Shops that cut steel, stainless and aluminium tube on a laser cutter lose cutting time while two people lift each 6 m tube into the chuck. They need a free-standing, semi-automatic loader. An operator fills it by crane or by hand. On a call from the cutter, it separates one tube, carries it to the chuck line and holds it there until the chuck has gripped.

Tubes are round, square or rectangular, and must not be scored where they slide or are gripped. Thin tube must not be bent.

The loader stands indoors, in metal dust, inside the cutter's fence, and joins the cutter's stop circuit. The cutter's own supports take over the tube at a fixed height. The loader travels by lorry and is craned into place in one piece.

About 120 are built a year. The maker is a machine builder that cuts, bends, machines, welds and paints steel. It buys castings, plastics, drives, pneumatics and controls from trade suppliers.

| Target or limit | Value |
|---|---|
| Tube length | 6 m |
| Tube size across | 25 to 200 mm |
| Heaviest tube | 300 kg |
| Magazine | at least 8 tubes, 1,500 kg in all |
| Time per tube | 30 s at most |
| Chuck line | up to 600 mm beyond the loader's outline at rest |
| Underside of tube at handover | 925 to 945 mm above floor |
| Loading height | 1,350 mm at most |
| Length x depth at rest x height | 7.6 x 3.7 x 2.0 m at most |
| Mass | 2,500 kg at most |
| Supply | 400 V three-phase, 3 kW; air at 0.6 MPa |
| Loss of power or air | no raised tube may fall |

## Design

**What the tubes ask for**

The full magazine weighs 15 kN. One tube weighs 2.9 kN, and three stations will carry it. Tubes of 25 and 200 mm held against the same face have centres 87.5 mm apart, so the last movement needs a free stopping point.

**Design decisions**

1. **Lugged chains separate the tubes.** A sloping rack is simpler, but square tubes must slide on it. At a friction of 0.3, eight 200 mm tubes (1.6 m) need 480 mm of fall. Above a 935 mm outlet that makes 1,415 mm, over the loading limit. Level chains carry any section.
   - Four C2060H chains have a lug on every seventh link of the upper run: 7 x 38.1 = 267 mm pitch, less a 40 mm lug, leaves 227 mm for a tube.
   - Eleven lugs make ten pockets.
   - The chain surface is at 1,197 mm and the lug tops at 1,225 mm.
   - The plates at the chains' ends are cut low and capped with 10 mm acetal strips. A head plate 1,205 mm high throughout would hold tubes in the first pocket 8 mm above the chains, on bare steel. Its strip there ends at 1,195 mm, 2 mm under the chains; only in front of the pocket does the plate stand higher, to hold a switch. The tail plates' strips run into the ramps at 1,185 mm.

2. **One shaft drives all four chains.** Four motors would need their positions matched electronically. A 40 mm C45 shaft does it mechanically.
   - Rollers on polyethylene guides at a friction of 0.2 need 15,000 x 0.2 x 0.0796 m = 240 Nm.
   - The 1.5 kW motor gives 9.9 x 59 x 25/23 x 0.85 = 540 Nm.
   - Under way, the inverter trips at 350 Nm, so a snagged chain pulls 4.4 kN at most.
   - At full load the farthest chain lags by about 1.2 mm from shaft twist.
   - Keyless bushes let each chain's driving sprocket be set in phase.

3. **Tables lower the tube.** The chains stand 261 mm above the handover strips. Dropping 300 kg that far releases 770 J. Instead, three tables rise to 30 mm under the chains, and the tube comes down a short ramp on to them.
   - That releases 88 J. About half goes into spin for a round tube, and three 21 J buffers take the rest.
   - The tables then sink 300 mm and leave the tube on the transfer slides. The lowered stops are 7.5 mm below the slides' strips.
   - The tables rise empty. If only the two outer ones then bear, each holds 1.5 kN of tube and about 0.35 kN of table. An 80 mm cylinder gives 3.0 kN at 0.6 MPa.

4. **Straight slides reach the chuck.** A swinging arm of 900 mm radius could cover the same 850 mm. Moving its stopping point by 87.5 mm would change the height by over 40 mm, outside the window. Air cylinders would give only fixed ends. So three slides run level on size 25 rails, driven by toothed belts from one servo motor.
   - Moving 490 kg at 1 m/s² takes 490 N plus friction. The drive gives 3.2 x 50 x 0.65 / 0.0484 m = 2,100 N.
   - The stations are not symmetrical about the tube, so the right slide carries about 127 kg of a straight tube. At the outer guide block, 1,250 N x 1,103 mm on a 150 x 75 x 5 tube gives about 27 MPa.
   - If one slide jams, its belt takes the whole 4,200 N peak. The pulley overhangs its bearing by 95 mm, which puts 260 MPa of bending into the 25 mm shaft, or 285 MPa with torsion. Mild steel would yield, so the shaft is C45, good for about 410 MPa when cold-drawn.

5. **A jaw presses the tube against a folding finger.** They stand on opposite sides of the slide, 230 mm apart, which leaves its top free for the tube.
   - The price is bending. At the full 480 N, a 25 x 1 mm tube sees 480 x 230 / 435 mm³ = 254 MPa. A regulator turns the force down to 80 N, or 42 MPa.
   - A 200 mm tube loads the finger with 73 Nm from the jaw and about 19 Nm from braking. Air and end lock together hold (1,870 + 2,140) N x 44 mm = 176 Nm.
   - After handover the finger folds outward beneath the tube, and the slide withdraws.

6. **Stations bolt to a welded base.** The base is 100 x 100 x 4 tube on six levelling feet. Arms and lifts are welded apart, because their guide seats must be milled after welding. They bolt on over up to 8 mm of shims. One large weldment would need a mill with a 6.5 m bed.

**Making 120 a year**

- Frame, posts, arms and slides: sawn hollow section. The long rails are joined from two lengths, as stock ends at 6 m.
- Brackets, gussets and seats: laser-cut S235, tapped in jigs, with threads masked for paint. This volume does not repay casting patterns.
- Guide seats on arms, slides and lift boxes: milled after welding, with a shoulder or groove that sets the guide's direction.
- Shafts: bright C45 bar, cross-drilled for the joints' spring pins.
- Lugs, ramp strips, head and tail strips, wear strips and grip pads: acetal, screwed on and replaceable.
- Cabinet: 2 mm sheet, folded and welded.
- Bought: chains, sprockets, bearings, rails, belts, gear motors, cylinders, valves and electrical devices.

**Getting air and signals to moving stations**

- Motor cables run inside the inner rail; station leads and air run inside the rear rail. Both pass through 32 mm holes with grommets.
- Each arm has its own valve terminal, fed by one air line and one five-core lead.
- Four hoses and two sensor leads reach each slide through a drag chain of 55 mm bend radius, carried on a tray.

**Assembly and service**

1. Weld and paint the base with its posts and conveyor beams. Fit the feet and level it.
2. Bolt on the arms and the transfer drive's pedestal, and shim them into line.
3. Screw the acetal strips to the head and tail plates. Fit chain guides, idlers and head bearings. Hold the driving sprockets and the joint in place, slide the line shafts in endwise through them, then pin the joint.
4. Mount the index motor, then the transfer drive with its bearings and pulleys, and slide its shafts in endwise.
5. Lay the chains, fit the lugs and set the tension with the jack screws.
6. Fit the slides, tightening one rail's blocks with the slide running in them. Clamp the belts with the slides in line.
7. Bolt on the lifts and shim their stops below the slides' strips.
8. Add end plates and cabinet, then wire, pipe and test the stop circuit.

The end plates unbolt so that a line shaft can be drawn out.

**Check against the brief**

| Target | Verdict |
|---|---|
| 6 m tubes | Met: 6,260 mm between end plates |
| 25 to 200 mm | Met for room: 227 mm pockets, jaws open 406 mm; pushing square tubes over the ramp to be tested |
| 300 kg tube | Not met yet: calculated for a straight tube only. A bowed one can lie mostly on the middle station: at worst 3.3 kN on a 3.0 kN lift, and 12 mm of droop, to just under 925 mm. A larger cylinder and a stiffer arm must be worked out before release. The landing on the buffers is untried |
| 8 tubes, 1,500 kg | Met: ten pockets; 240 Nm needed, below the 350 Nm trip |
| 30 s | About 18 s of movement at set speeds; to be timed |
| Chuck line 600 mm out | Met: 699 mm for a 200 mm tube, more for smaller ones |
| Underside 925 to 945 mm | 936.5 mm unloaded; an estimated 5 mm of droop under a straight tube leaves about 931 mm, but a bowed one can come just under 925 mm; to be tested |
| Loading height | Met: 1,225 mm over the lugs |
| Outline | Met: about 6.87 x 3.29 x 1.82 m |
| Mass | Estimated 2,200 kg; to be weighed. Two of the four lifting eyes could carry it: 2 x 1,290 kg at 45 degrees |
| Supply | Met: the 1.5 kW and 1 kW motors work in turn; the larger draws about 1.9 kW and the controls 0.1 kW, of 3 kW |
| No falling tube | To be tested: pilot check valves on the lift cylinders are there to hold the tables |
| Thin tube not bent | Met for 25 x 1 mm steel tube: 42 MPa against 235 MPa. Not shown for soft aluminium; the buyer must name the softest grade and thinnest wall |
| Stop circuit | A keyed socket and safety relay join it to the cutter's; their performance level has to be worked out |
| Metal dust | Guide blocks are sealed and cabinet air is filtered; the filters are to be tested with conductive dust |
| Lorry | Open: 3.29 m is over the usual 2.55 m road width; the buyer must be asked if a wide load will do |
| No scoring | Not met yet, and to be tested with soft tube: ramps, tables, slides, grips and the tops of head and tail plates have acetal faces, but tubes rest on the chains' steel ears, and can slip on them as a lug pushes them over the idler. An acetal facing for the ears, which must clear the lugs and turn round the sprockets, has still to be worked out; the model has bare ears |

Trade-offs I accept:

- Only the upper runs carry lugs, so empty chains must run back before reloading.
- The chains have no encoder; two optical switches find the lugs.
- The loader has no guards of its own and depends on the cutter's fence.

Still open:

- On a stop the jaws go slack, and the tube lies loose on level strips between jaw and finger. The end lock alone then holds 94 Nm; the load of a sudden stop must be worked out.
- A jammed slide puts about 7.5 kN on the shaft bearing beside its pulley, close to that bearing's static rating of about 7.8 kN. The servo drive's peak must be set lower, or the bearing enlarged.

design.py (build123d, millimetres) builds the pieces and their assembly, and ends with product, the parts list, where each made piece names the folder of its shop programs. Part 1 of 5:

FILE: design.py
"""Semi-automatic chain loader for a tube laser cutter.

Four lugged chains index the tubes toward three lifts, which take the leading tube off the ramps and set it down on three slides.
A jaw on each slide presses it against a finger, and the slides carry it out to the cutter's chuck.
Only the upper runs carry lugs, so the empty chains are run back before they are loaded again.
The loader has no guards of its own: it works inside the cutter's fence, whose gate is in its stop circuit.
X runs along the tubes, Y toward the cutter, Z up.
"""
import math

from build123d import *


# Stock
SHEET, THIN, LIGHT, MEDIUM, PLATE, THICK, HEAVY = 2, 3, 6, 8, 10, 12, 20
BEND_R = 2
GUSSET_TOE = 8
RAIL_TUBE = (100, 100, 4)  # width, height, wall
POST_TUBE = (80, 80, 3)
ARM_TUBE = (60, 80, 3)
PEDESTAL_TUBE = (60, 60, 3)
SLIDE_TUBE = (150, 75, 5)
FENCE_TUBE = (80, 60, 3)
RIB_TUBE = (80, 50, 3)
OUTRIGGER_TUBE = (50, 80, 3)
GUIDE_TUBE = (40, 40, 2)
CLEAR = {3: 3.4, 4: 4.5, 5: 5.5, 6: 6.6, 8: 9, 10: 11, 12: 13.5, 24: 26}
PITCH = {3: 0.5, 4: 0.7, 5: 0.8, 6: 1, 8: 1.25, 10: 1.5, 12: 1.75, 24: 3}
SWITCH_D, SWITCH_PITCH, SWITCH_REACH = 12, 1, 17  # EN 60947-5-2 barrel, M12 x 1
CLINCH_HOLE = 5.4  # self-clinching nut M4
EARTH_FOOT = 1.5  # the flange of an M6 earthing stud
PLAY, SHOULDER_PLAY, LEAD_CHAMFER = 0.05, 0.04, 0.5

# Base
BASE_L, BASE_W, BASE_Z = 6500, 2425, 255
RAIL = RAIL_TUBE[0]
DECK = BASE_Z + RAIL
RAIL_Z = BASE_Z + RAIL / 2
FRONT_Y, INNER_Y, REAR_Y = RAIL / 2, 685, BASE_W - RAIL / 2
FOOT_X = (-2850, -235, 2380)
CABINET_CROSS_X = 3030
SHORT_CROSS_X = (-1600, -218, 1255)
PAD = (150, 100, THICK)
PAD_TOP = DECK + PAD[2]
SLING_PAD_X, SLING_PAD_Y, SLING_PAD = SHORT_CROSS_X[::2], (420, 1935), (80, 120, 25)
SLING_THREAD = 24  # DIN 580: each eye bears 1290 kg at 45 degrees, and its shank of 36 passes into the tube
STATION_THREAD, STATION_HOLE = 12, 15  # arms, lifts and the worm gear's pedestal are bolted down, to be shimmed and set in line
STATION_BOLT_L = 30  # fills the seat's thread over up to 8 of shims
STATION_Z = PAD_TOP + PLATE
STUB_L = 160
GUIDE_L = 100
GUIDE_AT = ((-2540, INNER_Y), (-670, INNER_Y), (1930, INNER_Y), (-1790, REAR_Y), (50, REAR_Y))
CABLE_HOLE, GROMMET_BORE = 32, 26  # cable ways in the rails
REAR_ENTRY_X, INNER_ENTRY_X, INNER_EXIT_X = (3130, 3180), (2180, 2230), (-420, -800)

# Feet
POCKET_W, POCKET_H, POCKET_RIM = 150, 85, 10
POCKET_Z = BASE_Z - HEAVY - POCKET_H
SLEEVE_D, SLEEVE_L, SLEEVE_RELIEF, SLEEVE_THREAD_L = 65, 65, 26, 40
FOOT_D, FOOT_THREAD, FOOT_H = 145, 24, 185

# Conveyors
CONVEYOR_X = (-2380, -1025, 720, 2470)
POST = POST_TUBE[0]
POST_OFFSET = (RAIL + POST) / 2
POSTS = ((-1, FRONT_Y), (1, 1125), (-1, 2130))  # side of the beam, y
POST_GUSSET = (60, 60)
HEAD_Y, SHAFT_Z = -165, 1103
BEAM_Y = (-70, 2335)
BEAM_TOP = SHAFT_Z + RAIL / 2
HEAD_PLATE = (-125, 120, -55, 82)  # from the shaft: front, rear, bottom, top
HEAD_STEP = (-52, 96)  # in front of this the plate stands higher, round the home switch
TAIL_PLATE = (-205, 165, -131, 82)  # from the idler
RAMP_Y, RAMP_ANGLE = 70, 40  # from the idler
RAMP_STRIP, EDGE_STRIP = (THICK, 146, 10), (THICK, 118, 10)
HEAD_STRIP, TAIL_STRIP = (THICK, 74, 10), (THICK, 90, 10)  # cap the plates where tubes lie on them or cross them
EDGE_SCREW, EDGE_SCREW_PITCH, EDGE_SINK, EDGE_TAP_L = 4, 80, 5, 12
RAMP_SCREW_PITCH = 50  # keeps the lower counterbore clear of the root of the strip's overhanging tip
HEAD_SCREW_PITCH = 28  # keeps the threads clear of the home switch
TAKE_UP = (-13, 27)
BEARING_PLATE = (-88, 70)  # from the idler
JACK_BLOCK, JACK_Y, JACK_SCREWS, JACK_BOLT_L = (25, 120), -150, 96, 140
BUSH_WAY = 70  # a key reaches the locking bush through the head plate, with the bearing slid aside
CHEEK_X = RAIL / 2 + THICK

# Carrying chain: ISO 1275 C2060H with K1 ears
LINK, CHAIN_TEETH, RUN_LINKS, LINK_PHASE = 38.1, 13, 68.5, 0.2
ROLLER_D, CHAIN_INSIDE, LINK_H, LINK_T, CHAIN_PIN = 11.9, 12.7, 17.2, 3.2, 6
EAR_Z, EAR_W, EAR_L, EAR_HOLES = 14.7, 66, 28, 43
CHAIN_R = LINK / 2 / math.sin(math.pi / CHAIN_TEETH)
CHAIN_LINKS = int(2 * RUN_LINKS + CHAIN_TEETH)
TAIL_Y = HEAD_Y + RUN_LINKS * LINK
LUG, LUG_EDGE, LUG_BORE, LUG_SINK = (84, 40, 28), 1, 12, 15
LUG_LINKS = range(-2, 69, 7)
LUG_SWEEP = 30  # each index ends this far past the loading position, as a square tube must be pushed off the tail plates
EAR_LINKS = range(-5, 70)
STRIP_W, STRIP_T, RIDGE_W, STRIP_L = 60, 12, 11, 2380
RIDGE_H = round(CHAIN_R - ROLLER_D / 2 - RAIL / 2, 1) - 0.1
STRIP_HOLE, STRIP_SHOULDER, STRIP_THREAD, STRIP_GROWTH = 6, 5, 4, 10  # slots let the guide grow from its middle with warmth
STRIP_Y = BEAM_Y[0] + 10
STRIP_SCREWS = [(22 * (-1) ** k, 190 + 500 * k) for k in range(5)]
STRIP_SLOTS = STRIP_SCREWS[:2] + STRIP_SCREWS[3:]

# Line shaft and its drive
SHAFT_D, SMALL_SHAFT_D, AXLE_D, MOTOR_SHAFT_D = 40, 25, 30, 50
SHAFT_X = (-2650, 2665)
JOINT_X, LINE_JOINT = -657, (75, 270, 70, 12)  # outside, length, depth of each bore, cross pin
KEY, SMALL_KEY = (14, 9, 70, 5.5), (8, 7, 28, 4)  # DIN 6885: width, height, length, depth in the shaft
TOOTH_W, HUB_HOLE_AT = 11.6, 20
HEAD_HUB, SHAFT_HUB, MOTOR_HUB, TAIL_HUB = (95, 0, 30), (120, 0, 30), (80, -20, 53), (55, 0, 39)  # outside, from, to
LINE_BUSH, LOW_BUSH, BUSH_SCREW = (SHAFT_D, 65, 30, 8), (SMALL_SHAFT_D, 50, 28, 6), 6  # keyless locking bushes: bore, outside, length, screws
KEY_AT, KEY_RUN = 18, 39
AXLE_L = 230
DRIVE_X, DRIVE_PITCH, DRIVE_SAG = -898, 19.05, 45  # ISO 606 12A
SHAFT_TEETH, MOTOR_TEETH, CYCLOID_RATIO = 25, 23, 59
MOTOR_Y, MOTOR_H = 200, 150
MOTOR_Z = DECK + HEAVY + MOTOR_H
BED, BED_X, BED_Y = (320, 290), -755, 70
MOTOR_FOOT_X, MOTOR_FOOT, MOTOR_BOLTS = 165, (210, 230, 18), (170, 190)
BED_BAR_H, BED_JACKS, MOTOR_SLOT = 40, 140, 40  # the feet are slotted to their edges for the chain's take-up

# Bearing units: bore, ring outside, ring from, ring to, race middle, race outside, race width
UC208 = (40, 53, 2, 51, 21, 70, 16)
UC206 = (30, 40.5, 2, 40, 18, 53, 14)
UC205 = (25, 34, 1.5, 36, 16, 45, 12)
FYTB40_BOLTS, UCF206_BOLTS, UCP205_BOLTS, UCP205_H = 143.5, 83, 105, 36.5
FYTB40_T, UCF206_T, UCF206_W, UCP205_T = 14, 14, 108, 15

# Arms
ARM_X = (-2737, -218, 1680)
ARM_Y, ARM_Z, ARM_W, ARM_SPACER_L = (570, 2690), 720, 180, 50
ARM_TUBE_X = (ARM_W - ARM_TUBE[0]) / 2
ARM_TOP = ARM_Z + ARM_TUBE[1] + MEDIUM
PEDESTAL_PLATE, PEDESTAL_GUSSET, PEDESTAL_GUSSET_X = (300, 160), (30, 60), 105
PEDESTAL_FOOT, PEDESTAL_BOLTS = (280, 160), (244, 124)  # the bolts' tips pass beside rail and gussets
BEARING_PAD_L, PILLOW_X = 160, 60
LOW_Z = ARM_TOP + THICK + UCP205_H
LOW_SHAFT_X = (-2945, 1852)
WORM_X, WORM_H, WORM_CENTRES, WORM_RATIO, WORM_BOLTS = -573, 86, 75, 50, (90, 120)  # size 75
SERVO_END, SERVO_PLUGS = 254, ((218, 74), (270, 62))  # along the worm; place and reach of the power and encoder plugs
WORM_PLATE = (200, 160)
LOW_JOINT_X, LOW_JOINT = 205, (50, 130, 40, 8)
DOUBLE_JOINT_X, DOUBLE_JOINT, DOUBLE_JOINT_CROSSES = 190, (50, 163, 32, 8), 55  # takes up the offset between the worm gear and the bearings beside it
BELT_X, BELT_W, BELT_PITCH, BELT_BACK, BELT_TOOTH, PULLEY_TEETH = 155, 30, 8, 2.2, 3.4, 38  # HTD 8M
PULLEY_R, PULLEY_W, PULLEY_RECESS, PULLEY_BUSH_AT = 47.7, 44, (60, 4), 10
BELT_IDLER_Y = 1973
IDLER_D, IDLER_FLANGE_D, IDLER_FLANGE_T, IDLER_W = 88.6, 100, 4, 42
IDLER_BEARING, IDLER_WEB_D = (20, 42, 12), 36  # 6004
IDLER_SEAT_D = IDLER_BEARING[1] - 0.02  # N7, for bearings with C3 play; the web, the collar and the washer hold them endwise
IDLER_SPACER = (20.5, IDLER_W - 2 * IDLER_BEARING[2])  # bore, length
IDLER_PIN_COLLAR, IDLER_PIN_THREAD, IDLER_SCREW = 26, 12, 8
TENSION_PLATE, TENSION_Z, TENSION_BOLTS, TENSION_SLOT, TENSION_EAR = (160, 120), 740, (100, 80), 14, 90  # the ear stands behind the idler's flange

# Slides; each size along Y holds with the slide run out
SLIDE_Y, STROKE = (1700, 3820), 850
GUIDE_25 = (23, 22, 36, 6, 11, 9)  # ISO 12090: rail width, rail height, height with block, screw, counterbore, its depth
GUIDE_20 = (20, 17.5, 30, 5, 9.5, 8.5)
BLOCK_25, BLOCK_20, NARROW_20 = (70, 84, 14, 57, 45), (63, 77.5, 10, 53, 40), (44, 77.5, 10, 32, 36)  # width, length, flange, holes across and along
RAIL_SCREW_PITCH = 60
SLIDE_SCREW_PITCH = 2 * RAIL_SCREW_PITCH  # every second hole of the slides' rails is left off
SLIDE_W, SLIDE_H = SLIDE_TUBE[:2]
SEAT_CUTTER, DECK_SEAT_Y, DECK_CUT, ACCESS_HOLE = 40, 2190, 1.5, 15  # the seats of blocks and rails are milled after welding
RAIL_SEAT_W, RAIL_SEAT_CUT, BLOCK_THREAD = 30, 2, 8
SLIDE_RAIL_Z = ARM_TOP - DECK_CUT + GUIDE_25[2]
SLIDE_BOTTOM = SLIDE_RAIL_Z + LIGHT - RAIL_SEAT_CUT
SLIDE_Z = SLIDE_BOTTOM + SLIDE_H / 2
SLIDE_TOP = SLIDE_Z + SLIDE_H / 2
SLIDE_RAIL_X, SLIDE_RAIL_Y, SLIDE_RAIL_L, BLOCK_Y = 45, 2840, 1440, (2250, 2600)
STOP_DOG, STOP_DOG_Y, STOP_BLOCK, BUFFER = (40, 60, 30), 1900, (50, 34), (32, 32)
BUFFER_Z, OVERRUN = 17.5, 5  # past each end of the stroke, until the stop dog meets a buffer
DOG_ENDS = (STOP_DOG_Y - STROKE - STOP_DOG[1] / 2, STOP_DOG_Y + STOP_DOG[1] / 2)
LIMIT_REACH, LIMIT_LEAD = 12, 8  # the dog comes over each limit switch this far before the stroke ends, and never touches it
SWITCH_Y = (DOG_ENDS[0] + LIMIT_LEAD, DOG_ENDS[1] - LIMIT_LEAD)
BUFFER_Y = (DOG_ENDS[0] - OVERRUN, DOG_ENDS[1] + OVERRUN)
VALVES, VALVE_BASE, VALVE_Y, VALVE_HOLES = (130, 140, 68), 30, 2130, 126  # hangs under the arm, open on every side
CLAMP_PLATE, CLAMP_Y, CLAMP_HOLES = (66, 120), 1770, (46, 80)
CLAMP_SLOT = 7  # slots one belt pitch long bring the three slides into line
BELT_TOP = LOW_Z + PULLEY_R + BELT_BACK
WEAR_STRIP, WEAR_X, WEAR_Y, WEAR_SCREW_PITCH, WEAR_SINK = (25, 690, 15), 45, 3465, 280, 8  # they run on past the finger's pad
DRAG, DRAG_WALL, DRAG_X, DRAG_END_Y, DRAG_BOW_Y, DRAG_R, DRAG_LINK = (54, 38), (8, 6.5), -180, 2290, 1715, 55, 45
DRAG_PLATE, DRAG_SCREWS, DRAG_RIB = (250, 80), 24, (170, 75)
TRAY_W, TRAY_FROM, TRAY_TAB = 60, 1290, 60  # carries the drag chain's lower run over the whole stroke
TRAY_RIB, TRAY_RIB_Y = (55, 74), (1320, 1935)

# Jaws
JAW_RAIL_Y, JAW_RAIL_L, JAW_Y, JAW_STROKE = 3545, 540, 3320, 450
JAW_BASE, JAW_BAR, GRIP_H = (-45, 65, 50), 35, 237  # base from, to and height; upright
JAW_X = -SLIDE_W / 2 - GUIDE_20[2] - HEAVY / 2
JAW_CYLINDER_Y, JAW_CYLINDER_L, JAW_FOOT, JAW_FOOT_HOLES, JAW_AXIS_H = 3134, 544, 24, 32, 32  # ISO 15552, bore 32, feet MS1
JAW_ROD_THREAD, JAW_ROD_PITCH = 10, 1.25
JAW_SPACER = (45, 20, -JAW_X - SLIDE_W / 2 - JAW_AXIS_H)
GRIP_PAD, GRIP_PAD_HOLES, GRIP_PAD_SINK = (HEAVY, 180, 12), 130, 6

# Fingers
FINGER_X, FINGER_Y, FINGER_FRONT, FINGER_HUB_D, FINGER_TAIL_D = 115, 3790, 25, 40, 28
FINGER_STROKE = 100  # the fold and its cylinder
FINGER_CRANK = FINGER_STROKE / 2
FINGER_ANCHOR_Y = 3400
PIVOT_D, PIVOT_THREAD, BUSH_D, BUSH_PRESS, BOSS_D = 16, 12, 20, 0.05, 36
PIVOT_SHOULDER, PIVOT_END_PLAY = 25, 1
PIVOT_SINK = PIVOT_SHOULDER - HEAVY - PIVOT_END_PLAY
CLEVIS_PIN, CLEVIS_THREAD, CLEVIS_W = 12, 10, 40
BOSS_L = FINGER_X - (HEAVY + PIVOT_END_PLAY + SLIDE_W) / 2
FOLD_L = math.hypot(FINGER_Y + FINGER_CRANK - FINGER_ANCHOR_Y, FINGER_CRANK)
FOLD_STROKE = math.floor(10 * (FOLD_L - math.hypot(FINGER_Y - FINGER_CRANK - FINGER_ANCHOR_Y, FINGER_CRANK))) / 10
FOLD_TILT = math.degrees(math.asin(FINGER_CRANK / FOLD_L))

# Lifts
LIFT_X, LIFT_Y, LIFT_STROKE = (-2015, 135, 2030), 2832, 300  # raised, the tables meet the ramps 30 under the chains
BRACKET_W, BRACKET_Y = 250, (2335, 2655)
LIFT_FOOT_L, LIFT_BOLTS = 220, (170, 150)
UPRIGHT_REAR = BRACKET_Y[1] + THICK
SHELF_Z, SHELF_REAR = 635, 2985
SHELF_WINDOW, SHELF_WINDOW_X, SHELF_NOTCH = (143, 105), -16, (26, 70)  # for the cylinder with its hose, and the rails
CYLINDER_Z, CYLINDER_PLATE_L, CYLINDER_HOLE, CYLINDER_BOLTS = 735, 110, 46, 72  # ISO 15552, bore 80, hung inside the guide box
SHELF_TOP = SHELF_Z + HEAVY
BOX_W, BOX_L, BOX_H = 230, 285, 120
LIFT_BLOCK_Z, TONGUE = (690, 785), (90, 165)  # both blocks of a rail sit on one plate
GROOVE_W, GROOVE_CUT = BLOCK_20[0] + 2 * PLAY, 1.5  # milled after welding; its flanks take the knock of a tube on the stop
CLAMPING_HOLES = [(-130, 60), (70, 60)]  # hold the side down while its groove is milled
BRACKET_GUSSET, KNEE_GUSSET, SHELF_GUSSET = (190, 140), (230, 92), (315, 200)
TABLE_W, TABLE_Y, TABLE_Z = 340, (2420, 2970), 835
LEG_X = BOX_W / 2 - GROOVE_CUT + GUIDE_20[2]
LEG_W, LEG_L, LEG_NECK = 60, 490, 115
CHEEK_REAR, CHEEK_REAR_H, CHEEK_FRONT, CHEEK_FRONT_H = 103, 72, 392, 20
CHEEK_BOLT_Y, CHEEK_HOLE, CHEEK_TAP_L = (-300, -150, 0, 80), 9, 14  # wide holes let the cheeks be set to the blocks
LIFT_RAIL_L, LIFT_RAIL_Z = 480, 585
TABLE_STRIP, TABLE_STRIP_X, TABLE_SCREW_PITCH, TABLE_SINK = (20, 520, 20), 100, 220, 10
TABLE_STOP, TABLE_STOP_Y = (55, 82), 2935
TUBE_BUFFER, TUBE_BUFFER_Z, TUBE_BUFFER_STUD = (50, 40), 53, 10
SWITCH_LUG, TUBE_SWITCH_X, TUBE_SWITCH_Z = (30, 45), 55, 30  # looks from the stop along the table to the ramp, 10 over the strips
LEAD_Y, LEAD_HOLE = 2700, 20

# End plates
FENCE_X, FENCE_Y, FENCE_L, FENCE_Z, FENCE_H = 3130, 1217, 3000, 1066, 470
FENCE_MID_X = FENCE_X + THIN + FENCE_TUBE[0] / 2
END_PAD = (154, 120)
END_PAD_BOLTS = (120, 70)

# Cabinet
CAB_X, CAB_Y, CAB_Z = 3250, 1258, 345
CAB_D, CAB_W, CAB_H, CAB_FLAT, CAB_SLOPE, CAB_FLANGE, HOOD_LIP = 370, 746, 1235, 85, 30, 25, 30
CAB_FRONT = CAB_X + CAB_D
SLOPE_L = (CAB_D - CAB_FLAT) / math.cos(math.radians(CAB_SLOPE))
CAB_FRONT_H = CAB_H - SLOPE_L * math.sin(math.radians(CAB_SLOPE))
INSIDE_W = CAB_W - 2 * SHEET
WINDOW, WINDOW_X, WINDOW_Z, WINDOW_SCREWS = 176, 202, (411, 824), 192
DOOR, DOOR_Z, DOOR_GAP, DOOR_D = (620, 972), 860, 2, 24
SEAL, SEAL_SQUEEZE = (10, 6), 1  # a strip, led behind the hinge lugs and stuck to the front; its lip bears on the door's rim
BEHIND_SEAL = SHEET + SEAL[1] + 1
HINGE_IN, HINGE_DEEP, HINGE_LUG, HINGE_HOLE = 40, 15, (25, 15), 8.2
HINGE_SHOULDER, HINGE_GAPS = 4, (0.3, 1.7)  # under and over the door
JAMB, SILL_BAR_W, SILL_BAR_Z = GUIDE_TUBE[0], 25, 13
DOOR_SWING, STAY_R, STAY_W, STAY_T, STAY_PEG, STAY_ENDS = 100, 130, 25, 8, 8, (-88, -206)
STAY_PEG_AT = math.degrees(math.asin((HINGE_DEEP - SHEET - SILL_BAR_W - STAY_PEG / 2) / STAY_R)) - 90 - DOOR_SWING
LOCK_IN = 38
KEEPER = (32, INSIDE_W / 2 - JAMB - DOOR[0] / 2 - 5, 10)
PANEL_HOLE = 22.5  # IEC 60947-5-1
BUTTONS = ((240, 90), (240, 170), (240, 250), (110, 130), (110, 210))  # up the slope, from the middle
LAMP_X, LAMP_Y = 48, -315
GLAND_X, GLAND_Z, GLAND_D = (75, 160, 245), 115, 40
STOP_AT, ISOLATOR_AT, LINK_AT, AIR_AT, AIR_HOLES = (290, 960), (170, 1010), (290, 800), (185, 850), 40
AIR_OUT, AIR_PLUG = (128, 0, 32), (85, -48, 48)
COVER_SCREW_Z = (60, 430, 800, 1170)
OUTRIGGER_Y = 272
FLANGE, FLANGE_BOLTS = (170, 134), (130, 90)
FLANGE_Z = DECK - FLANGE[1] / 2
SPACER_TUBE = (14, 20)  # bore, outside; on the bolts that pass under the cross member
PANEL, PANEL_Z, PANEL_BOLTS, PANEL_SPACER = (600, 940), 900, (560, 900), 20  # the mounting plate passes through the door with all on it
PANEL_X = CAB_X + PANEL_SPACER + THIN
CONTACTOR_PITCH = 80
DIN_L, DIN_V, DUCT_V, DIN_HOLES = 560, (320, 100, -380), (420, 210, -10, -290), 500  # EN 60715, 35 mm
INVERTER, SERVO_DRIVE, INVERTER_U, SERVO_U, DRIVES_V, DRIVE_HOLES = (100, 190, 140), (80, 190, 160), -120, 60, -150, 176

WAYS = {"+x": (1, 0, 0), "-x": (-1, 0, 0), "+y": (0, 1, 0), "-y": (0, -1, 0), "+z": (0, 0, 1), "-z": (0, 0, -1)}
SIDES = {"+x": "+y", "-x": "-y", "+y": "-x", "-y": "+x", "+z": "+x", "-z": "+x"}
BOTH = (-1, 1)
FROM_ZERO = (Align.CENTER, Align.CENTER, Align.MIN)


def at(x, y, z, way="+z", side=None):
    """A place at which the piece's Z points along way and its X along side."""
    return Location(Plane((x, y, z), WAYS[side or SIDES[way]], WAYS[way]))


def corner(x, y, z, first, second):
    """A place at which a gusset's legs point along first and second."""
    return Location(Plane((x, y, z), WAYS[first], Vector(WAYS[first]).cross(Vector(WAYS[second]))))


def sign(s, axis):
    return ("+" if s > 0 else "-") + axis


def square(w, h, x=0, y=0):
    return [(x + i * w / 2, y + j * h / 2) for i in BOTH for j in BOTH]


def row(pitch, count):
    return [pitch * (k - (count - 1) / 2) for k in range(count)]


def rail_holes(length, pitch=RAIL_SCREW_PITCH):
    return row(pitch, int((length - 30) // pitch) + 1)


# Features, for use inside a BuildPart
def block(x, y, z, mode=Mode.ADD):
    """A box; each of x, y and z is a pair from, to, or a centred width."""
    spans = [s if isinstance(s, tuple) else (-s / 2, s / 2) for s in (x, y, z)]
    with Locations(tuple((a + b) / 2 for a, b in spans)):
        Box(*(abs(b - a) for a, b in spans), mode=mode)


def rod(d, start, end, place=Location(), mode=Mode.ADD):
    with Locations(place * Pos(0, 0, min(start, end))):
        Cylinder(d / 2, abs(end - start), align=FROM_ZERO, mode=mode)


def holes(d, places, start=-500, end=500):
    """Holes along the Z of each place; a pair x, y stands for an upright one."""
    with Locations(*((p if isinstance(p, Location) else Pos(*p)) * Pos(0, 0, start) for p in places)):
        Cylinder(d / 2, end - start, align=FROM_ZERO, mode=Mode.SUBTRACT)


def spun(points, place=Location(), mode=Mode.ADD):
    """A body of revolution about Z from points r, z."""
    with BuildSketch(Plane.XZ) as section:
        Polygon(*points, align=None)
    add(place * Solid.revolve(section.sketch.face(), 360, Axis.Z), mode=mode)


def prism(points, start, end, plane=Plane.XY, mode=Mode.ADD):
    with BuildSketch(plane.offset(start)) as outline:
        Polygon(*points, align=None)
    extrude(outline.sketch, end - start, dir=plane.z_dir, mode=mode)


def rounded(w, h, r, start, end, place=Location(), mode=Mode.ADD):
    with BuildSketch(Plane(place).offset(start)) as outline:
        RectangleRounded(w, h, r)
    extrude(outline.sketch, end - start, mode=mode)


def hexagon(flats, start, end, place=Location(), mode=Mode.ADD):
    with BuildSketch(Plane(place).offset(start)) as outline:
        RegularPolygon(flats / 2, 6, major_radius=False)
    extrude(outline.sketch, end - start, mode=mode)


def flange(x, y, out, width, leg, angle):
    """A sheet's flange that folds up from the edge at x, y, which faces out."""
    with BuildSketch(Plane((x, y, 0), WAYS[out], Vector(WAYS[out]).cross(Vector(0, 0, 1)))) as section:
        with BuildLine():
            inner = CenterArc((0, SHEET + BEND_R), BEND_R, -90, angle)
            outer = CenterArc((0, SHEET + BEND_R), SHEET + BEND_R, -90, angle)
            Polyline(inner @ 1, inner @ 1 + (inner % 1) * leg, outer @ 1 + (outer % 1) * leg, outer @ 1)
            Line(inner @ 0, outer @ 0)
        make_face()
    extrude(section.sketch, width / 2, both=True)


def keyseat(key, start, end, shaft_d):
    """A DIN 6885 seat on the +Y side of a shaft along Z."""
    with BuildSketch(Plane((0, shaft_d / 2 - key[3], (start + end) / 2), (0, 0, 1), (0, 1, 0))) as seat:
        SlotOverall(end - start, key[0])
    extrude(seat.sketch, key[1], mode=Mode.SUBTRACT)


def tube_stock(section, length):
    """EN 10219 hollow section along Z."""
    w, h, wall = section
    with BuildSketch() as outline:
        RectangleRounded(w, h, 2 * wall)
        RectangleRounded(w - 2 * wall, h - 2 * wall, wall, mode=Mode.SUBTRACT)
    extrude(outline.sketch, length)


# Plain shapes that several pieces share
def tube(section, length):
    with BuildPart() as part:
        tube_stock(section, length)
    return part.part


def plate(w, h, t, d=0, places=()):
    with BuildPart() as part:
        with BuildSketch():
            Rectangle(w, h)
        extrude(amount=t)
        if places:
            with Locations(*places):
                Hole(d / 2)
    return part.part


def cap(section):
    with BuildPart() as part:
        with BuildSketch():
            RectangleRounded(section[0], section[1], 2 * section[2])
        extrude(amount=THIN)
    return part.part


def gusset(first, second, d=0, places=()):
    with BuildPart() as part:
        with BuildSketch():
            Polygon((0, 0), (first, 0), (first, GUSSET_TOE), (GUSSET_TOE, second), (0, second), align=None)
        extrude(amount=PLATE / 2, both=True)
        if places:
            with Locations(*places):
                Hole(d / 2)
    return part.part


def screwed_strip(size, places, screw, sink):
    """A plastic strip with counterbores for ISO 4762 screws."""
    with BuildPart() as part:
        with BuildSketch():
            Rectangle(*size[:2])
        extrude(amount=size[2])
        with Locations(*((x, y, size[2]) for x, y in places)):
            CounterBoreHole(CLEAR[screw] / 2, screw, sink)
    return part.part


# Base
RAIL_L = BASE_L / 2 - THIN  # front and rear rails are butt-welded from two lengths, as stock ends at 6 m


def make_front_rail():
    return tube(RAIL_TUBE, RAIL_L)


def rear_rail(start):
    """Carries the air lines and leads of the three stations inside."""
    with BuildPart() as part:
        tube_stock(RAIL_TUBE, RAIL_L)
        ways = [(x, "-y") for x in REAR_ENTRY_X] + [(x, "+x") for x in ARM_X]
        holes(CABLE_HOLE, [at(0, 0, x - start, way) for x, way in ways if 0 < x - start < RAIL_L], 0, RAIL)
    return part.part


def make_left_rear_rail():
    return rear_rail(-RAIL_L)


def make_right_rear_rail():
    return rear_rail(0)


def make_inner_rail():
    """Carries the motor cables inside."""
    start = FOOT_X[0] + RAIL / 2
    with BuildPart() as part:
        tube_stock(RAIL_TUBE, FOOT_X[2] - FOOT_X[0] - RAIL)
        holes(CABLE_HOLE, [at(0, 0, x - start, "-y") for x in INNER_ENTRY_X], 0, RAIL)
        holes(CABLE_HOLE, [at(0, 0, x - start, "+x") for x in INNER_EXIT_X], 0, RAIL)
    return part.part


def make_rail_cap():
    return cap(RAIL_TUBE)


def make_end_cross_member():
    """The holes clear the tips of the first arm's bolts; at the base's other end they are turned down as vents"""
    bolts = [p for y in (INNER_Y, REAR_Y) for p in square(*PEDESTAL_BOLTS, ARM_X[0], y)]
    with BuildPart() as part:
        tube_stock(RAIL_TUBE, BASE_W - 2 * RAIL)
        holes(STATION_HOLE, [at(FOOT_X[0] - x, 0, y - RAIL, "+y") for x, y in bolts if x < ARM_X[0] and y < REAR_Y], 0, RAIL)
    return part.part


def make_cabinet_cross_member():
    with BuildPart() as part:
        tube_stock(RAIL_TUBE, BASE_W - 2 * RAIL)
        bolts = [CAB_Y + s * OUTRIGGER_Y + v for s in BOTH for v in row(FLANGE_BOLTS[0], 2)]
        holes(CLEAR[12], [at(0, FLANGE_Z + FLANGE_BOLTS[1] / 2 - RAIL_Z, y - RAIL, "+x") for y in bolts])
    return part.part


def make_long_cross_member():
    return tube(RAIL_TUBE, REAR_Y - INNER_Y - RAIL)


def sling_member(length, pad_at):
    """The hole under the sling pad clears the eye bolt's shank, so that its collar seats."""
    with BuildPart() as part:
        tube_stock(RAIL_TUBE, length)
        holes(CLEAR[SLING_THREAD], [at(0, 0, pad_at, "+y")], 0, RAIL)
    return part.part


def make_short_cross_member():
    """Where it carries no pad, its hole is turned down as a vent."""
    return sling_member(INNER_Y - FRONT_Y - RAIL, SLING_PAD_Y[0] - RAIL)


SLING_BEAM_X = [x - POST_OFFSET + RAIL / 2 for x in CONVEYOR_X[::2]]


def make_short_sling_beam():
    return sling_member(CONVEYOR_X[1] - CONVEYOR_X[0] - RAIL, SLING_PAD_X[0] - SLING_BEAM_X[0])


def make_long_sling_beam():
    return sling_member(CONVEYOR_X[3] - CONVEYOR_X[2] - RAIL, SLING_PAD_X[1] - SLING_BEAM_X[1])


def make_post_stub():
    with BuildPart() as part:
        tube_stock(RAIL_TUBE, STUB_L + RAIL)
        split(bisect_by=Plane((0, 0, STUB_L), z_dir=(0, -1, 1)), keep=Keep.BOTTOM)
    return part.part


def make_sling_pad():
    """Takes a DIN 580 eye bolt for transport."""
    return plate(*SLING_PAD, SLING_THREAD, [(0, 0)])


def make_cable_guide():
    return tube(GUIDE_TUBE, GUIDE_L)


def make_pocket_top():
    return plate(POCKET_W, RAIL, HEAVY)


def make_pocket_cheek():
    return plate(RAIL, POCKET_H, THICK)


def make_pocket_back():
    return plate(POCKET_W - 2 * THICK, POCKET_H, PLATE)


def make_pocket_floor():
    return plate(POCKET_W + 2 * POCKET_RIM, RAIL + 2 * POCKET_RIM, PLATE, CLEAR[FOOT_THREAD], [(0, 0)])


def make_foot_sleeve():
    with BuildPart() as part:
        Cylinder(SLEEVE_D / 2, SLEEVE_L, align=FROM_ZERO)
        chamfer(part.edges().filter_by(GeomType.CIRCLE), 1)
        rod(FOOT_THREAD, 0, SLEEVE_THREAD_L, mode=Mode.SUBTRACT)
        rod(SLEEVE_RELIEF, SLEEVE_THREAD_L, SLEEVE_L, mode=Mode.SUBTRACT)
    return part.part


# Conveyors
def make_post_pad():
    return plate(*PAD)


def make_conveyor_post():
    return tube(POST_TUBE, BEAM_TOP - THIN - PAD_TOP)


def make_post_cap():
    return cap(POST_TUBE)


def make_post_gusset():
    return gusset(*POST_GUSSET)


def make_conveyor_beam():
    with BuildPart() as part:
        tube_stock(RAIL_TUBE, BEAM_Y[1] - BEAM_Y[0])
        holes(STRIP_THREAD, [at(-x, 0, STRIP_Y + y - BEAM_Y[0], "+y") for x, y in STRIP_SCREWS], 0, RAIL)
    return part.part


def lug_middle(k):
    """y and z of the lug on link k, about the line shaft."""
    middle = (ear_place(k) * Pos(0, 0, LUG[2] / 2)).position
    return round(middle.X), round(middle.Y)


def home_switch():
    """Faces the last lug when the chains have been run back for loading"""
    return lug_middle(LUG_LINKS[0])


def lug_switch():
    """About the idler. It faces the lug that has gone round when the next one has pushed its tube on to the ramp and holds the following tube back"""
    y, z = lug_middle(LUG_LINKS[-1] + LUG_LINKS.step)
    return round(y + HEAD_Y - TAIL_Y) - LUG_SWEEP, z


HEAD_SEATS = [at(y + HEAD_STRIP[1] / 2, z, THICK / 2, "+y", "+z") for y, z in ((HEAD_PLATE[0], HEAD_STEP[1]), (HEAD_STEP[0] + 1, HEAD_PLATE[3]))]
HEAD_SCREWS = [(0, v) for v in row(HEAD_SCREW_PITCH, 2)]


def make_head_plate():
    """Its top edge carries two strips; the rear one lies just under the chain's surface."""
    front, rear, bottom, top = HEAD_PLATE
    step, high = HEAD_STEP
    with BuildPart() as part:
        with BuildSketch() as outline:
            Polygon((front, bottom), (rear, bottom), (rear, top), (step, top), (step, high), (front, high), align=None)
            fillet([v for v in outline.vertices() if abs(v.X - step) > 1], 3)
            Circle(BUSH_WAY / 2, mode=Mode.SUBTRACT)
        extrude(amount=THICK)
        with GridLocations(FYTB40_BOLTS, 0, 2, 1):  # FYTB 40
            Hole(12 / 2)
        with Locations(home_switch()):
            Hole(SWITCH_D / 2)
        holes(EDGE_SCREW, [seat * Pos(p) for seat in HEAD_SEATS for p in HEAD_SCREWS], -EDGE_TAP_L, 0)
    return part.part


RAMP = Pos(RAMP_Y, TAIL_PLATE[3]) * Rot(0, 0, -RAMP_ANGLE)  # on the tail plate; X runs down the ramp
TAIL_EDGE = TAIL_PLATE[1] - EDGE_STRIP[2]
RAMP_SEAT = RAMP * at(RAMP_STRIP[1] / 2, -RAMP_STRIP[2], THICK / 2, "+y", "+z")
EDGE_SEAT = at(TAIL_EDGE, TAIL_PLATE[2] + EDGE_STRIP[1] / 2, THICK / 2, "+x", "+z")
TAIL_SEAT = at(RAMP_Y - TAIL_STRIP[1] / 2, TAIL_PLATE[3] - TAIL_STRIP[2], THICK / 2, "+y", "+z")
RAMP_SCREWS = [(0, v) for v in row(RAMP_SCREW_PITCH, 2)]
EDGE_SCREWS = [(0, v) for v in row(EDGE_SCREW_PITCH, 2)]


def make_tail_plate():
    """Its edge carries the strips that lead the tube on to the lifts and down with them; the slots give the idler its take-up."""
    front, _, bottom, top = TAIL_PLATE
    travel, middle = TAKE_UP[1] - TAKE_UP[0], sum(TAKE_UP) / 2
    step = (RAMP * Pos(0, -RAMP_STRIP[2])).position
    slope = math.tan(math.radians(RAMP_ANGLE))
    foot = step.Y - (TAIL_EDGE - step.X) * slope
    top -= TAIL_STRIP[2]
    crest = step.X + (step.Y - top) / slope
    with BuildPart() as part:
        with BuildSketch() as outline:
            Polygon((front, bottom), (TAIL_EDGE, bottom), (TAIL_EDGE, foot), (crest, top), (front, top), align=None)
            fillet(outline.vertices().group_by(Axis.X)[0], 5)
            with Locations((middle, 0)):
                SlotCenterToCenter(travel, AXLE_D + 5, mode=Mode.SUBTRACT)
            with Locations(*square(UCF206_BOLTS, UCF206_BOLTS, middle)):  # UCF206
                SlotCenterToCenter(travel, CLEAR[10] + 1, mode=Mode.SUBTRACT)
        extrude(amount=THICK)
        with Locations(lug_switch()):
            Hole(SWITCH_D / 2)
        holes(8, [(JACK_Y, v) for v in row(JACK_SCREWS, 2)])
        holes(EDGE_SCREW, [seat * Pos(p) for seat in (TAIL_SEAT, RAMP_SEAT) for p in RAMP_SCREWS] + [EDGE_SEAT * Pos(p) for p in EDGE_SCREWS], -EDGE_TAP_L, 0)
    return part.part


def make_ramp_strip():
    return screwed_strip(RAMP_STRIP, RAMP_SCREWS, EDGE_SCREW, EDGE_SINK)


def make_edge_strip():
    return screwed_strip(EDGE_STRIP, EDGE_SCREWS, EDGE_SCREW, EDGE_SINK)


def make_head_strip():
    return screwed_strip(HEAD_STRIP, HEAD_SCREWS, EDGE_SCREW, EDGE_SINK)


def make_tail_strip():
    """Its rear end is mitred to meet the ramp strip."""
    w, length, t = TAIL_STRIP
    mitre = t * math.tan(math.radians(RAMP_ANGLE))
    with BuildPart() as part:
        prism([(-length / 2, 0), (length / 2 - mitre, 0), (length / 2, t), (-length / 2, t)], -w / 2, w / 2, Plane.YZ)
        with Locations(*((x, y, t) for x, y in RAMP_SCREWS)):
            CounterBoreHole(CLEAR[EDGE_SCREW] / 2, EDGE_SCREW, EDGE_SINK)
    return part.part


def make_jack_block():
    with BuildPart() as part:
        block(*JACK_BLOCK, (0, HEAVY))
        Hole(12 / 2)
        holes(CLEAR[8], [at(0, v, HEAVY / 2, "+x") for v in row(JACK_SCREWS, 2)])
    return part.part


def make_bearing_plate():
    """Moves with its bearing, and covers the slots."""
    with BuildPart() as part:
        with BuildSketch():
            with Locations((sum(BEARING_PLATE) / 2, 0)):
                RectangleRounded(BEARING_PLATE[1] - BEARING_PLATE[0], UCF206_W, 5)
            Circle(AXLE_D / 2 + 2.5, mode=Mode.SUBTRACT)
        extrude(amount=LIGHT)
        with GridLocations(UCF206_BOLTS, UCF206_BOLTS, 2, 2):
            Hole(CLEAR[10] / 2)
    return part.part


def make_nut_plate():
    with BuildPart() as part:
        with BuildSketch():
            RectangleRounded(UCF206_W, UCF206_W, 5)
            Circle(AXLE_D / 2 + 2.5, mode=Mode.SUBTRACT)
        extrude(amount=PLATE)
        with GridLocations(UCF206_BOLTS, UCF206_BOLTS, 2, 2):
            Hole(10 / 2)
    return part.part


def chain_guide_section():
    half = [(STRIP_W / 2, 0), (STRIP_W / 2, STRIP_T), (RIDGE_W / 2, STRIP_T), (RIDGE_W / 2, RIDGE_H)]
    return half + [(-x, y) for x, y in reversed(half)]


def make_chain_guide():
    """The chain's rollers run on its ridge."""
    with BuildPart() as part:
        with BuildSketch():
            Polygon(*chain_guide_section(), align=None)
        extrude(amount=STRIP_L)
        with BuildSketch(Plane.XZ):
            with Locations(*((-x, y) for x, y in STRIP_SCREWS)):
                Circle(STRIP_HOLE / 2)
            with Locations(*((-x, y) for x, y in STRIP_SLOTS)):
                SlotCenterToCenter(STRIP_GROWTH, STRIP_HOLE, rotation=90)
        extrude(amount=-STRIP_T, mode=Mode.SUBTRACT)
    return part.part


def make_lug():
    with BuildPart() as part:
        with BuildSketch():
            Rectangle(*LUG[:2])
        extrude(amount=LUG[2])
        chamfer(part.edges().group_by(Axis.Z)[-1], LUG_EDGE)
        with Locations((0, 0, LUG[2])), GridLocations(EAR_HOLES, 0, 2, 1):  # K1 ears
            CounterBoreHole(CLEAR[5] / 2, LUG_BORE / 2, LUG_SINK)
    return part.part


def shaft(d, span, pin, pins):
    """Bright bar h9, as set-screw bearing units take at this speed; a cross hole takes the ISO 8752 spring pin of its joint"""
    with BuildPart() as part:
        Cylinder(d / 2, span[1] - span[0], align=FROM_ZERO)
        chamfer(part.edges().filter_by(GeomType.CIRCLE), LEAD_CHAMFER)
        holes(pin, [at(0, 0, x - span[0], "+y") for x in pins if span[0] < x < span[1]])
    return part.part


def joint_gap(joint):
    return joint[1] / 2 - joint[2]


def joint_pin_at(joint):
    return (joint[1] - joint[2]) / 2


LINE_SPANS = ((SHAFT_X[0], JOINT_X - joint_gap(LINE_JOINT)), (JOINT_X + joint_gap(LINE_JOINT), SHAFT_X[1]))
LOW_JOINTS = ((WORM_X - LOW_JOINT_X, LOW_JOINT), (WORM_X + DOUBLE_JOINT_X, DOUBLE_JOINT))
LOW_ENDS = [x + s * joint_gap(joint) for x, joint in LOW_JOINTS for s in BOTH]  # of the left shaft, the worm wheel's shaft and the right shaft
LOW_SPANS = ((LOW_SHAFT_X[0], LOW_ENDS[0]), (LOW_ENDS[3], LOW_SHAFT_X[1]))
LINE_PINS = [JOINT_X + s * joint_pin_at(LINE_JOINT) for s in BOTH]
LOW_PINS = [x + s * joint_pin_at(joint) for x, joint in LOW_JOINTS for s in BOTH]
AXLE_SEAT = (AXLE_L / 2 + KEY_AT - SMALL_KEY[2] / 2 - KEY_RUN, AXLE_L / 2 + KEY_AT + SMALL_KEY[2] / 2)  # the key goes in beside the hub and is pushed under it


def make_short_line_shaft():
    return shaft(SHAFT_D, LINE_SPANS[0], LINE_JOINT[3], LINE_PINS)


def make_long_line_shaft():
    return shaft(SHAFT_D, LINE_SPANS[1], LINE_JOINT[3], LINE_PINS)


def make_left_transfer_shaft():
    return shaft(SMALL_SHAFT_D, LOW_SPANS[0], LOW_JOINT[3], LOW_PINS)


def make_right_transfer_shaft():
    return shaft(SMALL_SHAFT_D, LOW_SPANS[1], LOW_JOINT[3], LOW_PINS)


def make_idler_axle():
    with BuildPart() as part:
        Cylinder(AXLE_D / 2, AXLE_L, align=FROM_ZERO)
        chamfer(part.edges().filter_by(GeomType.CIRCLE), 1)
        keyseat(SMALL_KEY, *AXLE_SEAT, AXLE_D)
    return part.part


def motor_bolts():
    return square(*MOTOR_BOLTS, DRIVE_X + MOTOR_FOOT_X, MOTOR_Y)


def motor_jacks():
    return [DRIVE_X + MOTOR_FOOT_X + u for u in row(BED_JACKS, 2)]


def make_motor_bed():
    return plate(*BED, HEAVY, 12, [(x - BED_X, y - BED_Y - BED[1] / 2) for x, y in motor_bolts()])


def make_motor_jack_bar():
    """Its two set screws push the gear motor back and tension the drive chain."""
    return plate(BED[0], BED_BAR_H, HEAVY, 10, [(BED_X - x, HEAVY / 2) for x in motor_jacks()])


# Arms
def make_pedestal_plate():
    return plate(*PEDESTAL_PLATE, THICK, STATION_THREAD, square(*PEDESTAL_BOLTS))


def make_pedestal_foot():
    return plate(*PEDESTAL_FOOT, PLATE, STATION_HOLE, square(*PEDESTAL_BOLTS))


def make_pedestal_gusset():
    return gusset(*PEDESTAL_GUSSET)


def make_pedestal_post():
    return tube(PEDESTAL_TUBE, ARM_Z - STATION_Z)


def make_drive_post():
    return tube(PEDESTAL_TUBE, LOW_Z - WORM_H - THICK - STATION_Z)


def make_pedestal_spacer():
    return tube(PEDESTAL_TUBE, PEDESTAL_TUBE[1] - 2 * THIN)


def make_pedestal_cap():
    return cap(PEDESTAL_TUBE)


def make_drive_plate():
    return plate(*WORM_PLATE, THICK, CLEAR[8], square(*WORM_BOLTS))


def make_arm_tube():
    """A key reaches the outer screws of the guide blocks through it, from below."""
    start = ARM_Y[0] + THIN
    with BuildPart() as part:
        tube_stock(ARM_TUBE, ARM_Y[1] - THIN - start)
        holes(ACCESS_HOLE, [at(x - ARM_TUBE_X, 0, y - start, "+y") for x, y in block_screws() if x > ARM_TUBE_X])
    return part.part


def make_arm_spacer():
    return tube(ARM_TUBE, ARM_SPACER_L)


def make_arm_cap():
    return cap(ARM_TUBE)


def block_screws():
    return [p for s in BOTH for y in BLOCK_Y for p in square(*BLOCK_25[3:], s * SLIDE_RAIL_X, y)]


def pillow_bolts():
    return square(2 * PILLOW_X, UCP205_BOLTS, 0, INNER_Y)


def valve_screws():
    return [(0, VALVE_Y + v) for v in row(VALVE_HOLES, 2)]


ARM_MID_Y = sum(ARM_Y) / 2
DECK_DATUM_X = SLIDE_RAIL_X + BLOCK_25[0] / 2


def make_arm_deck():
    """One rail's blocks bear on the seat's shoulder; the other's are tightened with the slide running in them."""
    with BuildPart() as part:
        with BuildSketch():
            Rectangle(ARM_W, ARM_Y[1] - ARM_Y[0])
        extrude(amount=MEDIUM)
        with BuildSketch(Plane.XY.offset(MEDIUM)) as seat:
            with Locations((DECK_DATUM_X, DECK_SEAT_Y - ARM_MID_Y)):
                RectangleRounded(2 * ARM_W, ARM_Y[1] - DECK_SEAT_Y + SEAT_CUTTER, SEAT_CUTTER / 2, align=(Align.MAX, Align.MIN))
        extrude(seat.sketch, -DECK_CUT, mode=Mode.SUBTRACT)
        for d, places in ((CLEAR[BLOCK_THREAD], block_screws()), (SWITCH_D, [(0, y) for y in SWITCH_Y]), (CLEAR[10], pillow_bolts())):
            with Locations(*((x, y - ARM_MID_Y) for x, y in places)):
                Hole(d / 2)
    return part.part


def make_bearing_pad():
    return plate(ARM_W, BEARING_PAD_L, THICK, 10, [(x, y - INNER_Y) for x, y in pillow_bolts()])  # UCP205


def make_buffer_block():
    return plate(*STOP_BLOCK, THICK, 6, [(0, BUFFER_Z - STOP_BLOCK[1] / 2)])


def make_tension_pad():
    return plate(*TENSION_PLATE, HEAVY, 8, square(*TENSION_BOLTS))


def make_tension_plate():
    with BuildPart() as part:
        with BuildSketch():
            RectangleRounded(*TENSION_PLATE, 4)
            with Locations((0, (LOW_Z - TENSION_Z) / 2)):
                SlotCenterToCenter(LOW_Z - TENSION_Z, TENSION_EAR, rotation=90)
            with GridLocations(*TENSION_BOLTS, 2, 2):
                SlotCenterToCenter(TENSION_SLOT, CLEAR[8] + 1, mode=Mode.SUBTRACT)
        extrude(amount=PLATE)
        with Locations((0, LOW_Z - TENSION_Z)):
            Hole(CLEAR[IDLER_PIN_THREAD] / 2)
    return part.part


IDLER_FOOT_X = ARM_W / 2 + HEAVY + PLATE
IDLER_COLLAR_L = BELT_X - IDLER_W / 2 - IDLER_FOOT_X
IDLER_SEAT_L = IDLER_W - 0.5
IDLER_TAP_L = 20


def make_idler_pin():
    """Seats two 6004 bearings; tapped at both ends."""
    end = IDLER_COLLAR_L + IDLER_SEAT_L
    with BuildPart() as part:
        rod(IDLER_PIN_COLLAR, 0, IDLER_COLLAR_L)
        rod(IDLER_BEARING[0], IDLER_COLLAR_L, end)
        chamfer(part.edges().group_by(Axis.Z)[-1], 0.5)
        rod(IDLER_PIN_THREAD, 0, IDLER_TAP_L, mode=Mode.SUBTRACT)
        rod(IDLER_SCREW, end - IDLER_TAP_L, end, mode=Mode.SUBTRACT)
    return part.part


def make_idler_spacer():
    with BuildPart() as part:
        rod(IDLER_PIN_COLLAR, 0, IDLER_SPACER[1])
        Hole(IDLER_SPACER[0] / 2)
    return part.part


def make_belt_idler():
    with BuildPart() as part:
        rod(IDLER_D, 0, IDLER_W)
        for z in (0, IDLER_W - IDLER_FLANGE_T):
            rod(IDLER_FLANGE_D, z, z + IDLER_FLANGE_T)
        rod(IDLER_WEB_D, 0, IDLER_W, mode=Mode.SUBTRACT)
        for z in (0, IDLER_W - IDLER_BEARING[2]):  # 6004 seats
            rod(IDLER_SEAT_D, z, z + IDLER_BEARING[2], mode=Mode.SUBTRACT)
        chamfer([e for e in part.edges().filter_by(GeomType.CIRCLE) if abs(e.arc_center.Z - IDLER_W / 2) > IDLER_W / 2 - 1], 0.5)
    return part.part


def drag_screws():
    return [(DRAG_X + u, DRAG_END_Y - DRAG_PLATE[1] / 4) for u in row(DRAG_SCREWS, 2)]


def make_drag_chain_tray():
    """Its tabs are welded under the arm; the wide one carries the valve block."""
    with BuildPart() as part:
        with BuildSketch():
            with Locations((DRAG_X, (TRAY_FROM + DRAG_END_Y) / 2 - VALVE_Y)):
                Rectangle(TRAY_W, DRAG_END_Y - TRAY_FROM)
            with Locations(*((DRAG_X, y - VALVE_Y) for y in TRAY_RIB_Y)):
                Rectangle(-DRAG_X - ARM_TUBE_X, TRAY_TAB, align=(Align.MIN, Align.CENTER))
            with Locations((DRAG_X, 0)):
                Rectangle(VALVES[0] / 2 - DRAG_X, VALVES[1], align=(Align.MIN, Align.CENTER))
        extrude(amount=LIGHT)
        with Locations(*((x, y - VALVE_Y) for x, y in drag_screws() + valve_screws())):
            Hole(5 / 2)
    return part.part


def make_tray_rib():
    return gusset(*TRAY_RIB)


# Slides
def slide_rail_screws():
    return [(s * SLIDE_RAIL_X, SLIDE_RAIL_Y + v) for s in BOTH for v in rail_holes(SLIDE_RAIL_L, SLIDE_SCREW_PITCH)]

def wear_screws():
    return [(s * WEAR_X, WEAR_Y + v) for s in BOTH for v in row(WEAR_SCREW_PITCH, 3)]


def jaw_foot_screws():
    """y and height over the slide's middle."""
    return square(JAW_CYLINDER_L + 2 * JAW_FOOT, JAW_FOOT_HOLES, JAW_CYLINDER_Y - JAW_CYLINDER_L / 2)


def make_slide_tube():
    start = SLIDE_Y[0] + THIN
    with BuildPart() as part:
        tube_stock(SLIDE_TUBE, SLIDE_Y[1] - SLIDE_Y[0] - 2 * THIN)
        holes(6, [at(x, 0, y - start, "-y") for x, y in slide_rail_screws()], 0, SLIDE_H)
        holes(5, [at(x, 0, y - start, "+y") for x, y in wear_screws()], 0, SLIDE_H)
        holes(5, [at(0, 0, JAW_RAIL_Y + v - start, "+x") for v in rail_holes(JAW_RAIL_L)], 0, SLIDE_W)
        holes(6, [at(0, z, y - start, "+x") for y, z in jaw_foot_screws()], 0, SLIDE_W)
    return part.part


def make_rail_seat():
    """Welded under the slide; both seats and their shoulders are milled in one set-up."""
    with BuildPart() as part:
        block(RAIL_SEAT_W, SLIDE_RAIL_L, (0, LIGHT))
        block((-RAIL_SEAT_W / 2, GUIDE_25[0] / 2), SLIDE_RAIL_L, (LIGHT - RAIL_SEAT_CUT, LIGHT), Mode.SUBTRACT)
        holes(6, [(0, v) for v in rail_holes(SLIDE_RAIL_L, SLIDE_SCREW_PITCH)])
    return part.part


def make_stop_dog():
    return plate(*STOP_DOG)


def make_cylinder_spacer():
    return plate(*JAW_SPACER, CLEAR[6], [(u, 0) for u in row(JAW_FOOT_HOLES, 2)])


def make_slide_cap():
    return cap(SLIDE_TUBE)


BELT_BRACKET_W = BELT_X + CLAMP_PLATE[0] / 2 - SLIDE_W / 2


def make_belt_bracket():
    with BuildPart() as part:
        with BuildSketch():
            Rectangle(BELT_BRACKET_W, CLAMP_PLATE[1])
            with Locations(*square(*CLAMP_HOLES, (BELT_BRACKET_W - CLAMP_PLATE[0]) / 2)):
                SlotCenterToCenter(BELT_PITCH, CLAMP_SLOT, rotation=90, mode=Mode.SUBTRACT)
        extrude(amount=LIGHT)
    return part.part


def make_drag_chain_bracket():
    return plate(*DRAG_PLATE, PLATE, 5, [(DRAG[0] / 2 - DRAG_PLATE[0] / 2 + u, DRAG_PLATE[1] / 4) for u in row(DRAG_SCREWS, 2)])


def make_drag_chain_rib():
    return gusset(*DRAG_RIB)


def make_pivot_boss():
    """The ISO 7379 screw's shoulder sits in its counterbore, which takes the shear off the thread."""
    with BuildPart() as part:
        Cylinder(BOSS_D / 2, BOSS_L, align=FROM_ZERO)
        chamfer(part.edges().group_by(Axis.Z)[-1], 1)
        with Locations((0, 0, BOSS_L)):
            CounterBoreHole(PIVOT_THREAD / 2, PIVOT_D / 2, PIVOT_SINK)
    return part.part


def make_wear_strip():
    return screwed_strip(WEAR_STRIP, [(0, v) for v in row(WEAR_SCREW_PITCH, 3)], 5, WEAR_SINK)


def make_grip_pad():
    return screwed_strip(GRIP_PAD, [(0, v) for v in row(GRIP_PAD_HOLES, 2)], 5, GRIP_PAD_SINK)


GRIP_PAD_Z = GRIP_H - GRIP_PAD[1] / 2


def make_jaw():
    start, end, h = JAW_BASE
    with BuildPart() as part:
        with BuildSketch() as outline:
            Polygon((start, -h / 2), (end, -h / 2), (end, GRIP_H), (end - JAW_BAR, GRIP_H), (end - JAW_BAR, h / 2), (start, h / 2), align=None)
            fillet(outline.vertices().sort_by_distance((end - JAW_BAR, h / 2))[0], 10)
        extrude(amount=HEAVY / 2, both=True)
        with GridLocations(NARROW_20[4], NARROW_20[3], 2, 2):  # HGH20CA
            Hole(CLEAR[5] / 2)
        holes(JAW_ROD_THREAD, [at(start, 0, 0, "+x")], 0, 20)
        holes(5, [at(end, GRIP_PAD_Z + v, 0, "-x") for v in row(GRIP_PAD_HOLES, 2)], 0, JAW_BAR)
    return part.part
